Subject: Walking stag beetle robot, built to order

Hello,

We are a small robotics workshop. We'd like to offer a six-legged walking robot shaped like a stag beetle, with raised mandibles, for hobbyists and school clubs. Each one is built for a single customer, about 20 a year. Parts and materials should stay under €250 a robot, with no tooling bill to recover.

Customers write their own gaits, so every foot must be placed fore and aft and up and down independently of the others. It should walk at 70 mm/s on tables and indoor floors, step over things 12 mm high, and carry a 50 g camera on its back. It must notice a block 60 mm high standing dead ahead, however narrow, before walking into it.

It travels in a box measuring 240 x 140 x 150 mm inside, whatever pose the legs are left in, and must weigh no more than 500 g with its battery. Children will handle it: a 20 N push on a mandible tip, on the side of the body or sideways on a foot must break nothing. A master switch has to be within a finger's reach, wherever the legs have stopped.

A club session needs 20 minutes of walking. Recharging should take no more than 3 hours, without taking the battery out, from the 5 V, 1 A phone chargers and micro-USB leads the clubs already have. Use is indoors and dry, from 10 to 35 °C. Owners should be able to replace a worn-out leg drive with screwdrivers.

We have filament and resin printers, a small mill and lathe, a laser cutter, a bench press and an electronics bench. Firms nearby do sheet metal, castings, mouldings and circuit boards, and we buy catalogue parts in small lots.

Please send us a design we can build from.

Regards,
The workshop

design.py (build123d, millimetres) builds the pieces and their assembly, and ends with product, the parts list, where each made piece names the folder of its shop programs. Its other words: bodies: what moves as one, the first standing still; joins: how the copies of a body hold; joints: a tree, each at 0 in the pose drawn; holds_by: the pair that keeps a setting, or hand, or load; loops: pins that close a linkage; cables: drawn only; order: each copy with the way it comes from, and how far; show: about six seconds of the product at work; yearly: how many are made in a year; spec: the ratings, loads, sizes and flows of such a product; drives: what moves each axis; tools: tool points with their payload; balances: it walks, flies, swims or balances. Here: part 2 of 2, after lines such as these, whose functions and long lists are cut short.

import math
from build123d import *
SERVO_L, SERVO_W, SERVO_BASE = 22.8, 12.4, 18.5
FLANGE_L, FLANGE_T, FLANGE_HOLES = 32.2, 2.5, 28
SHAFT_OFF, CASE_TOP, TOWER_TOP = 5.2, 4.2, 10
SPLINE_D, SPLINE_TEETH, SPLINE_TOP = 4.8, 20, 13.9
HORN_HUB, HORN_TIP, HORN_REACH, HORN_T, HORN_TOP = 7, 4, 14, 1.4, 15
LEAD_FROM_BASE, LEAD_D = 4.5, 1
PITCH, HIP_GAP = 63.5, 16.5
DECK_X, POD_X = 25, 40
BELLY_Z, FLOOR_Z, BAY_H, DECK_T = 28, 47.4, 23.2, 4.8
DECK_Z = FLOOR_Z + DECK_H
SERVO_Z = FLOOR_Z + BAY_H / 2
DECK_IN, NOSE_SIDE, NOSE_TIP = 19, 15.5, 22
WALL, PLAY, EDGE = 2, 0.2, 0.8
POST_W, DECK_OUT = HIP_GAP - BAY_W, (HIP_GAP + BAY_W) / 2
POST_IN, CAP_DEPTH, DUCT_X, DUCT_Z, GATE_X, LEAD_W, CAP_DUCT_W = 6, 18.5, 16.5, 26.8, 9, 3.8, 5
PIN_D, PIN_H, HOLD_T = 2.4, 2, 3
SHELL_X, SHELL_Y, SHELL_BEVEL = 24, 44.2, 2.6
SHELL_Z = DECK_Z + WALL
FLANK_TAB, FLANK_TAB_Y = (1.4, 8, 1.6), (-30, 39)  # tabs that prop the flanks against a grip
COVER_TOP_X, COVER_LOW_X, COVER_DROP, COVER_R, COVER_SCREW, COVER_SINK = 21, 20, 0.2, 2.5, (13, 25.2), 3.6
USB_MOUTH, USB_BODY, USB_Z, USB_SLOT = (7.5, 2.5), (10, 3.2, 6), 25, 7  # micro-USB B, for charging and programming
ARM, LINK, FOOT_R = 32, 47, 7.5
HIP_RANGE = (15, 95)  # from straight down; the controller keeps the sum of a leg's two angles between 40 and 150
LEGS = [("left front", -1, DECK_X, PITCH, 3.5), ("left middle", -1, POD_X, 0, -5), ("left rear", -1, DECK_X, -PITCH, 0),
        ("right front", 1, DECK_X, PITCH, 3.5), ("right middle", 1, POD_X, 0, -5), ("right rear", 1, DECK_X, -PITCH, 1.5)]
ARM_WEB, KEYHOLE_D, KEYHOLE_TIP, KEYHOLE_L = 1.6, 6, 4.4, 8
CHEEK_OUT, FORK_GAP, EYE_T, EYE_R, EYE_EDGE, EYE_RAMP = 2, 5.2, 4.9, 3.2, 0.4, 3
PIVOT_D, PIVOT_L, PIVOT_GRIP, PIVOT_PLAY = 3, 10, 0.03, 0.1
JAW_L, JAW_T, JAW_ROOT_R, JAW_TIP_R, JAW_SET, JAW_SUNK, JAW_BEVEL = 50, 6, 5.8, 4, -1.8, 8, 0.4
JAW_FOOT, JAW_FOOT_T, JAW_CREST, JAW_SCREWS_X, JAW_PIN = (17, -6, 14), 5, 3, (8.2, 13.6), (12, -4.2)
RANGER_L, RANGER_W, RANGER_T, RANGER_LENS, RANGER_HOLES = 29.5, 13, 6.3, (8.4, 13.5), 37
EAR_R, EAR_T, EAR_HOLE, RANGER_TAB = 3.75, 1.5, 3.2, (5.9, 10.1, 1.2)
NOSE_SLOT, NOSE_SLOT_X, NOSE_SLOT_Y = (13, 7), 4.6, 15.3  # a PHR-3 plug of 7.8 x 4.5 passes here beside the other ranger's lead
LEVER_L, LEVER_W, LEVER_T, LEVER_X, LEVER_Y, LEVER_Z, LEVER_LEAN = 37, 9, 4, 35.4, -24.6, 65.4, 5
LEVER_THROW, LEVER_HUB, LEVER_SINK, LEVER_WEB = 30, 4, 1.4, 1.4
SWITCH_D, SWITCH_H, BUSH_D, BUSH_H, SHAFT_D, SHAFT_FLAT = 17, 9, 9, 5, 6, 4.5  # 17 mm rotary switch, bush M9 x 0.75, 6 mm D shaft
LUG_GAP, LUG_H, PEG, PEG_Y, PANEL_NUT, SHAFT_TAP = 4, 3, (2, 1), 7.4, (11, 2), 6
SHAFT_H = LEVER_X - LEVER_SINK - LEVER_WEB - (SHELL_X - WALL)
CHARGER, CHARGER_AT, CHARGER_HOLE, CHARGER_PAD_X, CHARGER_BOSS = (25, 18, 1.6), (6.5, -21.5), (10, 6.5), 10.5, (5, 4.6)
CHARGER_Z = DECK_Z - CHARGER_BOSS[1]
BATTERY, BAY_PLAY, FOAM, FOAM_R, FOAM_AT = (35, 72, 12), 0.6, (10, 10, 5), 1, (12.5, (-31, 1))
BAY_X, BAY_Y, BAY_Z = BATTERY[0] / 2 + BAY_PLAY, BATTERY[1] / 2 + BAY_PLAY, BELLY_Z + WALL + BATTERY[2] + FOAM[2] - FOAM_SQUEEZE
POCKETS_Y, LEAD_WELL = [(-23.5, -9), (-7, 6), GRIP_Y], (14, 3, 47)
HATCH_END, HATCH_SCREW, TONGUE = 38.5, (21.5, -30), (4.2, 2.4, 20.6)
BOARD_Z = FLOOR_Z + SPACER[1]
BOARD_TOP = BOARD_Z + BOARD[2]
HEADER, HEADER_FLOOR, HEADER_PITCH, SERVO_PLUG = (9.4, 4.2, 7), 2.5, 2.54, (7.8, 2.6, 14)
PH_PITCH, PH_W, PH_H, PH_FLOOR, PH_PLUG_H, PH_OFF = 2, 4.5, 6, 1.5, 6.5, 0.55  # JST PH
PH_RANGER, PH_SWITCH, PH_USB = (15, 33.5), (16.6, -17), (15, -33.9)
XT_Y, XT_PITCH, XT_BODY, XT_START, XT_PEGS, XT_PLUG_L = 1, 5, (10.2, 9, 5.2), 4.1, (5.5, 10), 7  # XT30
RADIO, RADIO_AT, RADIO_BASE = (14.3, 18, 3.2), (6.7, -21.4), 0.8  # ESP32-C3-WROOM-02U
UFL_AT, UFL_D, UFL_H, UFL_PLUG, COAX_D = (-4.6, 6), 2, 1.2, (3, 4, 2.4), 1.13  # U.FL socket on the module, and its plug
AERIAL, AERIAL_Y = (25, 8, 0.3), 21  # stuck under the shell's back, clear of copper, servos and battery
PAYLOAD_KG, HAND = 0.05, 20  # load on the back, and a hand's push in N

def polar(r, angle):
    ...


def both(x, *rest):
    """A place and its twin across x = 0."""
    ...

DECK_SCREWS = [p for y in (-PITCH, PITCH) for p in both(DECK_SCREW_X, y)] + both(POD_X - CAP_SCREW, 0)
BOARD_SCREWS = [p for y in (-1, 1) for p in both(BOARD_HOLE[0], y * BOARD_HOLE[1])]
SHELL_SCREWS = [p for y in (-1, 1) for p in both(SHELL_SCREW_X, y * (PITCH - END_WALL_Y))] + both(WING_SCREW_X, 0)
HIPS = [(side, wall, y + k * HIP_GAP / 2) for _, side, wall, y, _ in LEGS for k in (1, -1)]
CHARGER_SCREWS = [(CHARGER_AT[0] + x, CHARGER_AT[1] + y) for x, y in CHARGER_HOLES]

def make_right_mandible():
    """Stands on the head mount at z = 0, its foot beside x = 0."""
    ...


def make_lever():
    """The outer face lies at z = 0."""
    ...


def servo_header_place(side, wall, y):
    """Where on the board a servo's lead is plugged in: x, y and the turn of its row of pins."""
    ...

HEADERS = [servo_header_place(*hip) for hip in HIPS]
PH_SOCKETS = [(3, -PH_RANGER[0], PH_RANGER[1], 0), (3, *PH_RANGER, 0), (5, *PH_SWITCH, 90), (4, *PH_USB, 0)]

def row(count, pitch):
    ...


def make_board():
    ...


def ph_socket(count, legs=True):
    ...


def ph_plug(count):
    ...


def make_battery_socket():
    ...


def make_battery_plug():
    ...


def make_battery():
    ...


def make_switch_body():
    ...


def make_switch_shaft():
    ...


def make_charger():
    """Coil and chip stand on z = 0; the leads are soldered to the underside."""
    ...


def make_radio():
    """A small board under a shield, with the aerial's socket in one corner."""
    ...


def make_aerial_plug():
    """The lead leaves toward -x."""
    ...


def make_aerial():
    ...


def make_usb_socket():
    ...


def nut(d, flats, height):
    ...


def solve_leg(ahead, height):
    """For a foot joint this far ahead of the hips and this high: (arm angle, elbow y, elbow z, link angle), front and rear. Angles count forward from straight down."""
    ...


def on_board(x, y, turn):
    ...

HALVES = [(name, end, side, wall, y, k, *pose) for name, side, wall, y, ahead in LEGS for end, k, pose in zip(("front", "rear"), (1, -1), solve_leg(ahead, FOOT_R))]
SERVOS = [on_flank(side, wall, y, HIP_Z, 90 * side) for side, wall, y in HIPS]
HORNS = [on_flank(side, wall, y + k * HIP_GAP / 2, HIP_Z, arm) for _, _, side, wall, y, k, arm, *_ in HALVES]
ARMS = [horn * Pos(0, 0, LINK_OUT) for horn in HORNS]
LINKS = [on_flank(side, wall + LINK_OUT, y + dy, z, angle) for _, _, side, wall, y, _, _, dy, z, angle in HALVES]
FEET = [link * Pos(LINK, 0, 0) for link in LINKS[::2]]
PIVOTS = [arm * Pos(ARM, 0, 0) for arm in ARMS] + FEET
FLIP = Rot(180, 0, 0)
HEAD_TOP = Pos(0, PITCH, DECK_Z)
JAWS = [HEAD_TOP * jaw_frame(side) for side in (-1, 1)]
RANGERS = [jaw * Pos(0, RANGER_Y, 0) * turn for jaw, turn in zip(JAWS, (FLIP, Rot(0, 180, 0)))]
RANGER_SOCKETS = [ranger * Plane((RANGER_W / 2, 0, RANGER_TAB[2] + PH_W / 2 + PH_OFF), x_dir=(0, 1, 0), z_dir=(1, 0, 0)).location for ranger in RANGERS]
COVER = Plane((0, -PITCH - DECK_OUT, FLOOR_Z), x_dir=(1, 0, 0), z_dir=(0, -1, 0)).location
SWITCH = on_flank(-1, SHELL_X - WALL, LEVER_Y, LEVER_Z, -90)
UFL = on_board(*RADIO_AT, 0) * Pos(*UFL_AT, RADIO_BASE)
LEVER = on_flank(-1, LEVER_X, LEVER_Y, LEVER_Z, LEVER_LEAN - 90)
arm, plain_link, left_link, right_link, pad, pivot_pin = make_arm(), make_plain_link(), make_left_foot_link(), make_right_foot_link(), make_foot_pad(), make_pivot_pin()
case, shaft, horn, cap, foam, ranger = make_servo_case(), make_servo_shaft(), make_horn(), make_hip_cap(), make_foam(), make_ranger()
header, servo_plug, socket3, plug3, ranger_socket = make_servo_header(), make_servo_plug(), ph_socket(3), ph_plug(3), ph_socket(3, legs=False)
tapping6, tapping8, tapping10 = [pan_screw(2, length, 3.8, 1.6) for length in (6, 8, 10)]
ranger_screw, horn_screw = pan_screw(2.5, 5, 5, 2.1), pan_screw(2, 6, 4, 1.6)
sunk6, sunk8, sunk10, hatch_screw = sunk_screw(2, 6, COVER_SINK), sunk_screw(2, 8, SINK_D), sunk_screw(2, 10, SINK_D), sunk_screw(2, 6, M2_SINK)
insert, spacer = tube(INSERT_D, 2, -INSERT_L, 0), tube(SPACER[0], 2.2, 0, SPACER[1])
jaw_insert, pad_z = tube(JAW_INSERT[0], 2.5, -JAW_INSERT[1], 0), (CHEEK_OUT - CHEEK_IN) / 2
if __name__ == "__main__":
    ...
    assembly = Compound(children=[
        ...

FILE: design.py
        HEAD_TOP * make_right_mandible(),  # Right mandible-1
        LEVER * make_lever(),  # Lever-1
        *[place * arm for place in ARMS],  # Upper arm
        *[place * left_link for place in LINKS[0:6:2]],  # Left foot link
        *[place * right_link for place in LINKS[6::2]],  # Right foot link
        *[place * FLIP * plain_link for place in LINKS[1:6:2]],  # Plain link
        *[place * plain_link for place in LINKS[7::2]],  # Plain link
        *[place * Pos(0, 0, pad_z) * pad for place in FEET[:3]],  # Foot pad
        *[place * Pos(0, 0, pad_z) * FLIP * pad for place in FEET[3:]],  # Foot pad
        *[place * Pos(0, 0, FORK_GAP / 2 + CHEEK_OUT - PIVOT_L) * pivot_pin for place in PIVOTS],  # Pivot pin
        *[place * case for place in SERVOS],  # Servo case
        *[place * shaft for place in HORNS],  # Servo shaft
        *[place * horn for place in HORNS],  # Servo horn
        *[place * Pos(0, 0, HORN_TOP + ARM_WEB) * horn_screw for place in HORNS],  # Horn screw
        *[place * Pos(0, k * FLANGE_HOLES / 2 - SHAFT_OFF, FLANGE_T) * tapping8 for place in SERVOS for k in (1, -1)],  # Flange screw
        *[Pos(x, y, FLOOR_Z - HOLD_T) * FLIP * tapping8 for x, y in DECK_SCREWS],  # Deck screw
        *[Pos(x, y, SHELL_Z) * sunk8 for x, y in SHELL_SCREWS],  # Shell screw
        *[HEAD_TOP * Pos(side * x, 0, JAW_FOOT_T) * sunk10 for side in (-1, 1) for x in JAW_SCREWS_X],  # Mandible screw
        *[COVER * Pos(p) * sunk6 for p in both(*COVER_SCREW, WALL)],  # Cover screw
        *[place * ranger for place in RANGERS],  # Ranger
        *[place * ranger_socket for place in RANGER_SOCKETS],  # Ranger socket
        *[place * Pos(0, k * RANGER_HOLES / 2, 0) * jaw_insert for place in RANGERS for k in (1, -1)],  # Ranger insert
        *[place * Pos(0, k * RANGER_HOLES / 2, EAR_T) * ranger_screw for place in RANGERS for k in (1, -1)],  # Ranger screw
        *[place * plug3 for place in RANGER_SOCKETS + [on_board(*s[1:]) for s in PH_SOCKETS[:2]]],  # Ranger plug
        Pos(0, 0, BOARD_Z) * make_board(),  # Main board-1
        *[Pos(x, y, FLOOR_Z) * spacer for x, y in BOARD_SCREWS],  # Board spacer
        *[Pos(x, y, BOARD_TOP) * tapping10 for x, y in BOARD_SCREWS],  # Board screw
        *[on_board(*place) * header for place in HEADERS],  # Servo header
        *[on_board(*place) * servo_plug for place in HEADERS],  # Servo plug
        *[on_board(*s[1:]) * socket3 for s in PH_SOCKETS[:2]],  # Ranger header
        on_board(*PH_SOCKETS[2][1:]) * ph_socket(5),  # Switch header-1
        on_board(*PH_SOCKETS[2][1:]) * ph_plug(5),  # Switch plug-1
        on_board(*PH_SOCKETS[3][1:]) * ph_socket(4),  # USB header-1
        on_board(*PH_SOCKETS[3][1:]) * ph_plug(4),  # USB plug-1
        COVER * Pos(0, USB_Z, 0) * make_usb_socket(),  # USB socket-1
        Pos(0, XT_Y, BOARD_Z) * make_battery_socket(),  # Battery socket-1
        Pos(0, XT_Y, BOARD_Z) * make_battery_plug(),  # Battery plug-1
        Pos(0, 0, BELLY_Z + WALL) * make_battery(),  # Battery-1
        *[Pos(p) * foam for y in FOAM_AT[1] for p in both(FOAM_AT[0], y, BAY_Z - FOAM[2])],  # Battery pad
        *[Pos(p) * FLIP * insert for p in both(*HATCH_SCREW, BELLY_Z + WALL)],  # Hatch insert
        *[Pos(p) * FLIP * hatch_screw for p in both(*HATCH_SCREW, BELLY_Z)],  # Hatch screw
        SWITCH * make_switch_body(),  # Switch body-1
        LEVER * Pos(0, 0, SHELL_X - WALL - LEVER_X) * make_switch_shaft(),  # Switch shaft-1
        SWITCH * Pos(0, 0, WALL) * nut(BUSH_D, *PANEL_NUT),  # Switch nut-1
        LEVER * Pos(0, 0, -LEVER_SINK) * horn_screw,  # Lever screw-1
        Pos(*CHARGER_AT, CHARGER_Z) * make_charger(),  # Charger module-1
        *[Pos(x, y, CHARGER_Z - CHARGER[2]) * FLIP * tapping6 for x, y in CHARGER_SCREWS],  # Charger screw
        on_board(*RADIO_AT, 0) * make_radio(),  # Radio module-1
        UFL * make_aerial_plug(),  # Aerial plug-1
        Pos(0, AERIAL_Y, DECK_Z) * make_aerial(),  # Aerial-1
    ])


def copies(name, first, last=None):
    return [f"{name}-{n}" for n in range(first, (last or first) + 1)]


def cable(d, finish, corners, radius=None):
    """A lead on the frame along straight runs with rounded corners."""
    corners, radius = [Vector(c) for c in corners], radius or 3.6 * d
    ways = [(b - a).normalized() for a, b in zip(corners, corners[1:])]
    marks = [(corners[0], ways[0])]
    for corner, before, after in zip(corners[1:], ways, ways[1:]):
        half = math.radians(before.get_angle(after)) / 2
        marks += [(corner - before * radius * math.tan(half), before),
                  (corner + (after - before).normalized() * radius * (1 / math.cos(half) - 1), (before + after).normalized()),
                  (corner + after * radius * math.tan(half), after)]
    marks.append((corners[-1], ways[-1]))
    return {"d": d, "finish": finish, "through": [["frame", list(at), list(way)] for at, way in marks]}


RUN_Z, PH_TOP, AISLE_Y = FLOOR_Z + DUCT_Z - 0.7, BOARD_TOP + PH_FLOOR + PH_PLUG_H, PITCH - DECK_IN - 1.8


def servo_core(side, wall, y, k, colour):
    """One of the three cores of a servo's flat lead."""
    x, (plug_x, plug_y, turn), end = side * (wall - SERVO_BASE + LEAD_FROM_BASE), servo_header_place(side, wall, y), math.copysign(1, y)
    pin = Vector(plug_x, plug_y) + polar(k * HEADER_PITCH, turn)
    if wall == POD_X:
        start_y = y + k * LEAD_D
        run = [(pin.X, start_y, RUN_Z)]
    else:
        start_y, lane = y - k * LEAD_D, plug_x + side * end * k * LEAD_D
        run = [(lane, y - 5 * end - 0.7 * k, RUN_Z), (lane, pin.Y, RUN_Z)]
    return cable(LEAD_D, colour, [(x, start_y, SERVO_Z + SERVO_L / 2 - 1), (x, start_y, RUN_Z), *run, (pin.X, pin.Y, BOARD_TOP + HEADER_FLOOR + SERVO_PLUG[2])])


def ranger_wire(side, k, colour):
    socket, lane, level = RANGER_SOCKETS[side > 0], side * (1.9 + 1.2 * k), PH_TOP + 5.8 + 1.3 * k
    out = lambda z: (socket * Pos(side * k * PH_PITCH, -PH_OFF, z)).position
    slot_x, slot_y = NOSE_SLOT_X + 1.5 + side * 1.6 * k, PITCH + NOSE_SLOT_Y + 1 + 0.7 * side
    pin_x, pin_y = side * (PH_RANGER[0] + k * PH_PITCH), PH_RANGER[1] - PH_OFF
    return cable(LEAD_D, colour, [out(PH_FLOOR + PH_PLUG_H), out(14.5 + k / 2), (1 + side * (2 + 1.5 * k), slot_y + 1 - 2 * k, DECK_Z + 20),
                                  (slot_x, slot_y, DECK_Z + 1), (lane, slot_y, level), (lane, AISLE_Y, level), (pin_x, AISLE_Y, level),
                                  (pin_x, pin_y, level), (pin_x, pin_y, PH_TOP)])


def shell_pin(pin):
    """x and y of a pin of the plug that the charger and the switch share."""
    return PH_SWITCH[0] + PH_OFF, PH_SWITCH[1] + row(5, PH_PITCH)[pin - 1]


def switch_wire(k, pin):
    x, y, turn_x, (pin_x, pin_y) = WALL + SWITCH_H + LUG_H - SHELL_X, LEVER_Y + k * LUG_GAP / 2, -4 - k, shell_pin(pin)
    return cable(LEAD_D, "red plastic", [(x, y, LEVER_Z), (turn_x, y, LEVER_Z), (turn_x, pin_y, LEVER_Z), (pin_x, pin_y, LEVER_Z), (pin_x, pin_y, PH_TOP)])


def charger_wire(pin, colour):
    """Pin 1 takes the charge current, 2 is the common minus, and 3 brings the USB's 5 V."""
    pad, z = (CHARGER_AT[0] + CHARGER_PAD_X, CHARGER_AT[1] + row(3, HEADER_PITCH)[pin - 1]), CHARGER_Z - CHARGER[2]
    return cable(LEAD_D, colour, [(*pad, z), (*pad, z - 2), (*shell_pin(pin), PH_TOP + 2), (*shell_pin(pin), PH_TOP)])


def aerial_lead():
    (x, y, z), top, edge = UFL.position + Vector(-UFL_PLUG[1], 0, UFL_PLUG[2] - 0.8), DECK_Z - AERIAL[2] - (COAX_D + PLAY) / 2, AERIAL_Y - AERIAL[1] / 2
    return cable(COAX_D, "grey plastic", [(x, y, z), (x - 6, y, z + 0.5), (x - 6, y + 9, z + 6), (0, edge - 8, top), (0, edge, top)])


def battery_wire(k, colour):
    x, low, under, high = k * XT_PITCH / 2, BELLY_Z + WALL + 3, BAY_Z - 1.2, BOARD_Z - XT_BODY[2] / 2
    turn, plug = LEAD_WELL[2] - 4, XT_Y + XT_START + XT_BODY[1] + XT_PLUG_L
    return cable(1.8, colour, [(x, BATTERY[1] / 2, low), (x, turn, low), (x, turn, under), (x, plug + 9, under), (x, plug + 4, high), (x, plug, high)], 5.6)


def usb_lead():
    y, z, level, pin_y = USB_BODY[2] - PITCH - DECK_OUT, FLOOR_Z + USB_Z, PH_TOP + 5, PH_USB[1] - PH_OFF
    return cable(LEAD_D, "grey plastic", [(0, y, z), (0, y + 5, z), (0, y + 14, level), (0, -AISLE_Y, level), (PH_USB[0], -AISLE_Y, level),
                                          (PH_USB[0], pin_y, level), (PH_USB[0], pin_y, PH_TOP)])


def foot_link(n):
    return f"Left foot link-{n}" if n <= 3 else f"Right foot link-{n - 3}"


def leg_steps(n):
    """Leg n is built aside, then set on its two horns. Each eye goes into its fork bare, and the pin is pressed through both."""
    name, side = LEGS[n - 1][:2]
    out, inward, front, rear = [side, 0, 0], [-side, 0, 0], 2 * n - 1, 2 * n
    back_along = lambda place: list(-Plane(place).x_dir)
    pin = lambda k: {"put": [f"Pivot pin-{k}"], "from": inward, "travel": 12}
    return [
        {"group": f"{name} leg", "steps": [
            {"put": [foot_link(n)]}, {"put": [f"Foot pad-{n}"], "from": out, "travel": 11},
            {"put": [f"Plain link-{n}"], "from": back_along(LINKS[rear - 1]), "travel": 15}, pin(12 + n),
            {"put": [f"Upper arm-{front}"], "from": back_along(LINKS[front - 1]), "travel": 9}, pin(front),
            {"put": [f"Upper arm-{rear}"], "from": back_along(LINKS[rear - 1]), "travel": 9}, pin(rear)]},
        {"put": copies("Servo horn", front, rear), "from": out, "travel": 10},
        {"put": [f"@{name} leg"], "from": out, "travel": 30},
        {"put": copies("Horn screw", front, rear), "from": out, "travel": 15}]


def servo_steps(*numbers):
    """Servos go into a deck that lies open on its back, each lead straight into its duct, and hang by their upper flange screws."""
    return [step for n in numbers for step in (
        {"put": [f"Servo case-{n}", f"Servo shaft-{n}"], "path": [[HIPS[n - 1][0], 0, 0], [0, 0, -30]]},
        {"put": [f"Flange screw-{2 * n - 1}"], "from": [HIPS[n - 1][0], 0, 0], "travel": 25})]


def mandible_steps(n, name):
    face, plug = list(Plane(RANGERS[n - 1]).z_dir), list(Plane(RANGER_SOCKETS[n - 1]).z_dir)
    return [{"group": name, "steps": [{"put": [f"{name}-1"]}, {"put": copies("Ranger insert", 2 * n - 1, 2 * n), "from": face, "travel": 8},
                                      {"put": [f"Ranger-{n}", f"Ranger socket-{n}"], "from": face, "travel": 15},
                                      {"put": copies("Ranger screw", 2 * n - 1, 2 * n), "from": face, "travel": 20},
                                      {"put": [f"Ranger plug-{n}"], "from": plug, "travel": 8}]},
            {"put": [f"@{name}"], "from": UP, "travel": 50}, {"put": copies("Mandible screw", 2 * n - 1, 2 * n), "from": UP, "travel": 12}]


def gait(stride, lifted):
    """Hip angles of the tripod gait: one tripod stands ahead by stride and the other behind; lifted is each tripod's height."""
    move = {}
    for n, (name, _, _, _, ahead) in enumerate(LEGS):
        now, drawn = solve_leg(stride * (-1) ** n, FOOT_R + lifted[n % 2]), solve_leg(ahead, FOOT_R)
        move.update({f"{name} {end} hip": round(a[0] - b[0], 1) for end, a, b in zip(("front", "rear"), now, drawn)})
    return move


UP, DOWN, STRIDE, LIFT = [0, 0, 1], [0, 0, -1], 20, 14
BLACK, BLUE = "#1b1b1d plastic", "#1f2547 plastic"
SERVO = "metal-gear micro servo MG90S, case 22.8 x 12.4, 4.8 to 6 V, 0.18 N m, with lead"
RANGER = "Sharp GP2Y0A41SK0F infrared distance sensor, 40 to 300 mm, 5 V 22 mA"
CHARGER_NAME = "2S Li-ion step-up charger module 25 x 18, 5 V 1 A in, 8.4 V 0.5 A CC/CV out, with end of charge, input over-voltage cut-off and reverse blocking"
SWITCH_NAME = "17 mm rotary switch, two detents 30 deg apart that hold 60 N mm or more, 30 V 0.3 A, shaft end tapped M2"


def printed(folder, finish=BLACK, material="PETG"):
    return {"folder": folder, "material": material, "finish": finish}


def part(name, finish, material, grams, **more):
    return {"bought": name, "finish": finish, "material": material, "grams": grams, **more}


def thread(male, d, pitch, z0, z1):
    return [{"male": male, "d": d, "pitch": pitch, "from": [0, 0, z0], "to": [0, 0, z1]}]


def sunk(length):
    return part(f"countersunk thread-forming screw for plastics 2 x {length}", "blackened steel", "steel", 0.2, threads=thread(True, 2, -0.9, -1, -length))


def locking_screw():
    return part("pan head screw M2 x 6 with a nylon locking patch", "zinc steel", "steel", 0.25, threads=thread(True, 2, 0.4, 0, -6))


def ph_header(poles):
    return part(f"JST B{poles}B-PH-K header 2 A", "white plastic", "PA6", 0.2)


def ph_housing(poles):
    return part(f"JST PHR-{poles} plug 2 A", "white plastic", "PA6", 0.2)


board_sockets = copies("Servo header", 1, 12) + copies("Ranger header", 1, 2) + ["Switch header-1", "USB header-1"]
board_plugs = copies("Servo plug", 1, 12) + copies("Ranger plug", 3, 4) + ["Switch plug-1", "USB plug-1"]
bodies, joints = {"frame": ["Chassis-1"], "lever": ["Lever-1", "Switch shaft-1", "Lever screw-1"]}, []
for n, (name, end, side, wall, y, k, arm_angle, *_) in enumerate(HALVES, 1):
    leg, upper, lower = (n + 1) // 2, f"{name} {end} arm", f"{name} {end} link"
    bodies[upper] = [f"Upper arm-{n}", f"Servo shaft-{n}", f"Servo horn-{n}", f"Horn screw-{n}", f"Pivot pin-{n}"]
    bodies[lower] = [foot_link(leg), f"Foot pad-{leg}", f"Pivot pin-{12 + leg}"] if k > 0 else [f"Plain link-{leg}"]
    joints += [{"name": f"{name} {end} hip", "type": "hinge", "on": "frame", "moves": upper, "at": list(ARMS[n - 1].position), "axis": [1, 0, 0],
                "range": sorted(round(k * limit - arm_angle, 1) for limit in HIP_RANGE)},
               {"name": f"{name} {end} elbow", "type": "hinge", "on": upper, "moves": lower, "at": list(PIVOTS[n - 1].position), "axis": [1, 0, 0]}]

product = {
    "name": "Six-legged stag beetle robot",
    "yearly": 20,
    "pieces": {
        "Chassis": printed("chassis"), "Belly hatch": printed("belly_hatch"), "Rear deck": printed("rear_deck"),
        "Head mount": printed("head_mount"), "Hip cap": printed("hip_cap"),
        "Shell": printed("shell", BLUE, "PLA"), "Rear cover": printed("rear_cover", BLUE, "PLA"), "Lever": printed("lever", "#e03a10 plastic", "PLA"),
        "Left mandible": printed("left_mandible"), "Right mandible": printed("right_mandible"),
        "Upper arm": printed("upper_arm"), "Plain link": printed("plain_link"),
        "Left foot link": printed("left_foot_link"), "Right foot link": printed("right_foot_link"),
        "Foot pad": {"folder": "foot_pad", "material": "rubber NR", "finish": "black rubber"},
        "Battery pad": {"folder": "battery_pad", "material": "foam", "finish": "dark grey foam"},
        "Main board": {"folder": "main_board", "material": "FR4", "finish": "green plastic"},
        "Servo case": part(SERVO, "#33101b plastic", "PC", 12.2),
        "Servo shaft": part(SERVO, "brass", "brass", 0.8, threads=thread(False, 2, 0.4, SPLINE_TOP, SPLINE_TOP - 5)),
        "Servo horn": part("single-arm servo horn, 20-tooth spline 4.8", BLACK, "PA6", 0.2),
        "Ranger": part(RANGER, BLACK, "ABS", 3.4), "Ranger socket": part(RANGER, "white plastic", "PA6", 0.2),
        "Battery": part("two-wire LiPo pack 2S 7.4 V 1000 mAh 10 A with built-in protection circuit, balancer and thermistor cut-out", "#9aa0a8 plastic", "lithium polymer", 60),
        "Battery socket": part("XT30PW-M board socket 15 A", "yellow plastic", "PA6", 1.2),
        "Battery plug": part("XT30U-F plug 15 A", "yellow plastic", "PA6", 1),
        "Servo header": part("keyed servo header, 3 pins at 2.54, 3 A", BLACK, "PA6", 0.3),
        "Servo plug": part("JR servo plug, 3 pins, 3 A", BLACK, "PA6", 0.4),
        "Ranger header": ph_header(3), "Switch header": ph_header(5), "USB header": ph_header(4),
        "Ranger plug": ph_housing(3), "Switch plug": ph_housing(5), "USB plug": ph_housing(4),
        "USB socket": part("micro-USB B socket 5 V 1.8 A on a four-core lead", "blackened steel", "steel", 1),
        "Switch body": part(SWITCH_NAME, BLACK, "PBT-GF30", 6, threads=thread(True, BUSH_D, 0.75, 0, BUSH_H)),
        "Switch shaft": part(SWITCH_NAME, "aluminium", "aluminium", 1, threads=thread(False, 2, 0.4, SHAFT_H, SHAFT_H - SHAFT_TAP)),
        "Switch nut": part("panel nut M9 x 0.75, 11 across flats", "blackened steel", "steel", 0.6, threads=thread(False, BUSH_D, 0.75, 0, PANEL_NUT[1])),
        "Lever screw": locking_screw(), "Horn screw": locking_screw(),
        "Pivot pin": {"bought": "ISO2338 3x10", "finish": "blackened steel"},
        "Charger module": part(CHARGER_NAME, "blue plastic", "FR4", 3), "Charger screw": {"bought": "TAPPING 2x6"},
        "Radio module": part("ESP32-C3-WROOM-02U radio module 3.3 V with U.FL socket", "zinc steel", "FR4", 1.5),
        "Aerial": part("self-adhesive 2.4 GHz foil aerial 25 x 8 on a 1.13 coaxial lead", BLACK, "PET", 0.4),
        "Aerial plug": part("U.FL plug", "brass", "brass", 0.05),
        "Flange screw": {"bought": "TAPPING 2x8"}, "Deck screw": {"bought": "TAPPING 2x8"},
        "Board screw": {"bought": "TAPPING 2x10"}, "Ranger screw": {"bought": "ISO7045 M2.5x5", "finish": "blackened steel"},
        "Ranger insert": {"bought": "INSERT M2.5x3"},
        "Shell screw": sunk(8), "Mandible screw": sunk(10), "Cover screw": sunk(6),
        "Hatch screw": {"bought": "ISO10642 M2x6", "finish": "blackened steel"}, "Hatch insert": {"bought": "INSERT M2x4"},
        "Board spacer": part("nylon spacer 4.5 x 2.2 x 3", "white plastic", "PA6", 0.05)},
    "bodies": bodies,
    "joins": [*[[f"Foot pad-{n}", foot_link(n), "glue"] for n in range(1, 7)],
              *[[f"Servo horn-{n}", f"Servo shaft-{n}", "press"] for n in range(1, 13)],
              *[[f"Pivot pin-{n}", f"Upper arm-{n}" if n <= 12 else foot_link(n - 12), "press"] for n in range(1, 19)],
              *[[socket, "Main board-1", "solder"] for socket in board_sockets + ["Battery socket-1", "Radio module-1"]],
              ["Aerial plug-1", "Radio module-1", "press"], ["Aerial-1", "Shell-1", "glue"],
              *[[plug, socket, "press"] for plug, socket in zip(board_plugs, board_sockets)], ["Battery plug-1", "Battery socket-1", "press"],
              *[[f"Ranger insert-{n}", "Left mandible-1" if n < 3 else "Right mandible-1", "press"] for n in range(1, 5)],
              *[join for n in (1, 2) for join in ([f"Ranger plug-{n}", f"Ranger socket-{n}", "press"], [f"Hatch insert-{n}", "Chassis-1", "press"])],
              *[[pad, "Chassis-1", "glue"] for pad in copies("Battery pad", 1, 4)]],
    # The hips are listed one by one, without the limit that the two of a leg set each other
    "joints": joints + [{"name": "main switch", "type": "hinge", "on": "frame", "moves": "lever", "at": list(LEVER.position), "axis": [1, 0, 0],
                         "range": [-LEVER_THROW, 0], "holds_by": ["Switch body-1", "Switch shaft-1"]}],
    "loops": [{"between": [f"{leg[0]} front link", f"{leg[0]} rear link"], "at": list(foot.position), "axis": [1, 0, 0]} for leg, foot in zip(LEGS, FEET)],
    "drives": [{"joint": f"{name} {end} hip", "by": [f"Servo case-{n}", f"Servo shaft-{n}"], "rated": 0.07, "peak": 0.18, "speed": 600, "brake": False}
               for n, (name, end, *_) in enumerate(HALVES, 1)],
    "tools": [{"on": "Shell-1", "at": [0, 0, SHELL_Z], "payload_kg": PAYLOAD_KG}],
    # It walks, lifting three feet at a time; it always stands on the other three, and needs no tilt sensor
    "balances": True,
    # Rails:  VBAT  7.4 V, 7.5 A: battery, 20 AWG pair, XT30, fuse F1, main MOSFET Q1. The lever's switch holds Q1 on; turned off, it cuts the battery from every rail.
    #         VBUS  5 V, 1 A: from a phone charger at the USB socket in the tail, where no leg reaches the plug. It feeds the charger module and the logic; U1 senses it, and doesn't walk on the lead.
    #         VCHG  0.5 A up to 8.4 V: from the charger module through resettable fuse F2 and F1 to the battery, whatever the lever's place; a charge takes about 2.5 hours.
    #               The module limits current and voltage, ends the charge and keeps the pack off the socket. The pack balances its cells itself, and its own cut-out stands behind the charger's.
    #         5VL and 5VR  5 V, 5 A each: step-down converters U3 and U4, for the six servos (0.75 A each at stall) and the ranger of one flank.
    #         3V3  0.5 A: regulator U5 from the switched battery or from USB, for the radio controller U1 and the pulse driver U2.
    # Each servo has its own H-bridge and potentiometer and no brake; its flat three-core lead takes supply and pulse from a header J1 to J12.
    # The rangers reach two analog inputs of U1 by three wires each (J13, J14); the switch has a pair and the charger module three wires (J15), the USB socket a ribbon (J16), the aerial a coaxial lead (U1).
    # The leads are drawn at their shortest, without the spare length that is folded in above the board and beside the battery
    "cables": [*[servo_core(*hip, k, colour) for hip in HIPS for k, colour in ((-1, "brown plastic"), (0, "red plastic"), (1, "orange plastic"))],
               *[ranger_wire(side, k, colour) for side in (-1, 1) for k, colour in ((-side, "yellow plastic"), (0, "black plastic"), (side, "red plastic"))],
               switch_wire(-1, 4), switch_wire(1, 5), charger_wire(1, "red plastic"), charger_wire(2, "black plastic"), charger_wire(3, "orange plastic"), aerial_lead(),
               battery_wire(1, "red silicone"), battery_wire(-1, "black silicone"), usb_lead()],
    "order": [
        {"put": ["Chassis-1"]},
        {"put": copies("Hatch insert", 1, 2), "from": DOWN, "travel": 10},
        {"put": copies("Battery pad", 1, 4), "from": DOWN, "travel": 25},
        {"group": "board", "steps": [{"put": ["Main board-1"]}, {"put": ["Radio module-1", *board_sockets], "from": UP, "travel": 10},
                                     {"put": ["Battery socket-1"], "from": DOWN, "travel": 10}]},
        {"put": copies("Board spacer", 1, 4), "from": UP, "travel": 10},
        {"put": ["@board"], "from": UP, "travel": 20},
        {"put": copies("Board screw", 1, 4), "from": UP, "travel": 20},
        # Head, tail and middle hips are fitted out and wired on the bench: aisle and gate are open channels until the chassis closes them
        {"group": "head", "steps": [{"put": ["Head mount-1"]}, *mandible_steps(1, "Left mandible"), *mandible_steps(2, "Right mandible"), *servo_steps(1, 2, 7, 8)]},
        {"group": "tail", "steps": [{"put": ["Rear deck-1"]}, {"put": ["USB socket-1"], "from": [0, -1, 0], "travel": 12}, *servo_steps(5, 6, 11, 12),
                                    {"put": ["Rear cover-1"], "from": [0, -1, 0], "travel": 10}, {"put": copies("Cover screw", 1, 2), "from": [0, -1, 0], "travel": 10}]},
        {"group": "left hip", "steps": [{"put": ["Hip cap-1"]}, *servo_steps(3, 4)]},
        {"group": "right hip", "steps": [{"put": ["Hip cap-2"]}, *servo_steps(9, 10)]},
        *[{"put": [f"@{group}"], "from": UP, "travel": 40} for group in ("head", "tail", "left hip", "right hip")],
        {"put": copies("Deck screw", 1, 6), "from": DOWN, "travel": 30},
        *[{"put": [f"Flange screw-{2 * n}" for n, hip in enumerate(HIPS, 1) if hip[0] == side], "from": [side, 0, 0], "travel": 25} for side in (-1, 1)],
        {"put": [*board_plugs, "Aerial plug-1"], "from": UP, "travel": 30},
        {"group": "shell", "steps": [{"put": ["Shell-1"]}, {"put": ["Aerial-1"], "from": DOWN, "travel": 30},
                                     {"put": ["Switch body-1", "Switch shaft-1"], "from": [1, 0, 0], "travel": 15},
                                     {"put": ["Switch nut-1"], "from": [-1, 0, 0], "travel": 12}, {"put": ["Lever-1"], "from": [-1, 0, 0], "travel": 10},
                                     {"put": ["Lever screw-1"], "from": [-1, 0, 0], "travel": 10},
                                     {"put": ["Charger module-1"], "from": DOWN, "travel": 30}, {"put": copies("Charger screw", 1, 2), "from": DOWN, "travel": 30}]},
        {"put": ["@shell"], "from": UP, "travel": 80},
        {"put": copies("Shell screw", 1, 6), "from": UP, "travel": 12},
        {"put": ["Battery plug-1"], "path": [[0, 7, 0], [0, 0, -30]]},
        {"put": ["Battery-1"], "from": DOWN, "travel": 25},
        {"put": ["Belly hatch-1"], "path": [[0, -3, 0], [0, 0, -15]]},
        {"put": copies("Hatch screw", 1, 2), "from": DOWN, "travel": 12},
        # Horns and legs go on last, with the robot switched on and its servos held at centre. Each horn takes the tooth nearest to NEUTRAL;
        # the rest is trimmed until the ticks of the two hubs lie in line, and stored in the controller
        *[step for n in (1, 3, 4, 6, 2, 5) for step in leg_steps(n)]],
    "show": [*[{"move": gait(*phase), "seconds": 0.45} for phase in 3 * [(0, (LIFT, 0)), (STRIDE, (0, 0)), (0, (0, LIFT)), (-STRIDE, (0, 0))]],
             {"move": gait(0, (LIFT, 0)), "seconds": 0.45}, {"move": dict.fromkeys(gait(0, (0, 0)), 0), "seconds": 0.4}],
    "spec": {"grams": 472, "volts": 7.4,
             "loads": [{"on": "Right mandible-1", "newtons": HAND, "way": list(Plane(JAWS[1]).z_dir), "at": list((JAWS[1] * Pos(0, JAW_L, 0)).position)},
                       {"on": "Shell-1", "newtons": HAND, "way": [-1, 0, 0], "at": [SHELL_X, FLANK_TAB_Y[0], SERVO_Z]}]},
}
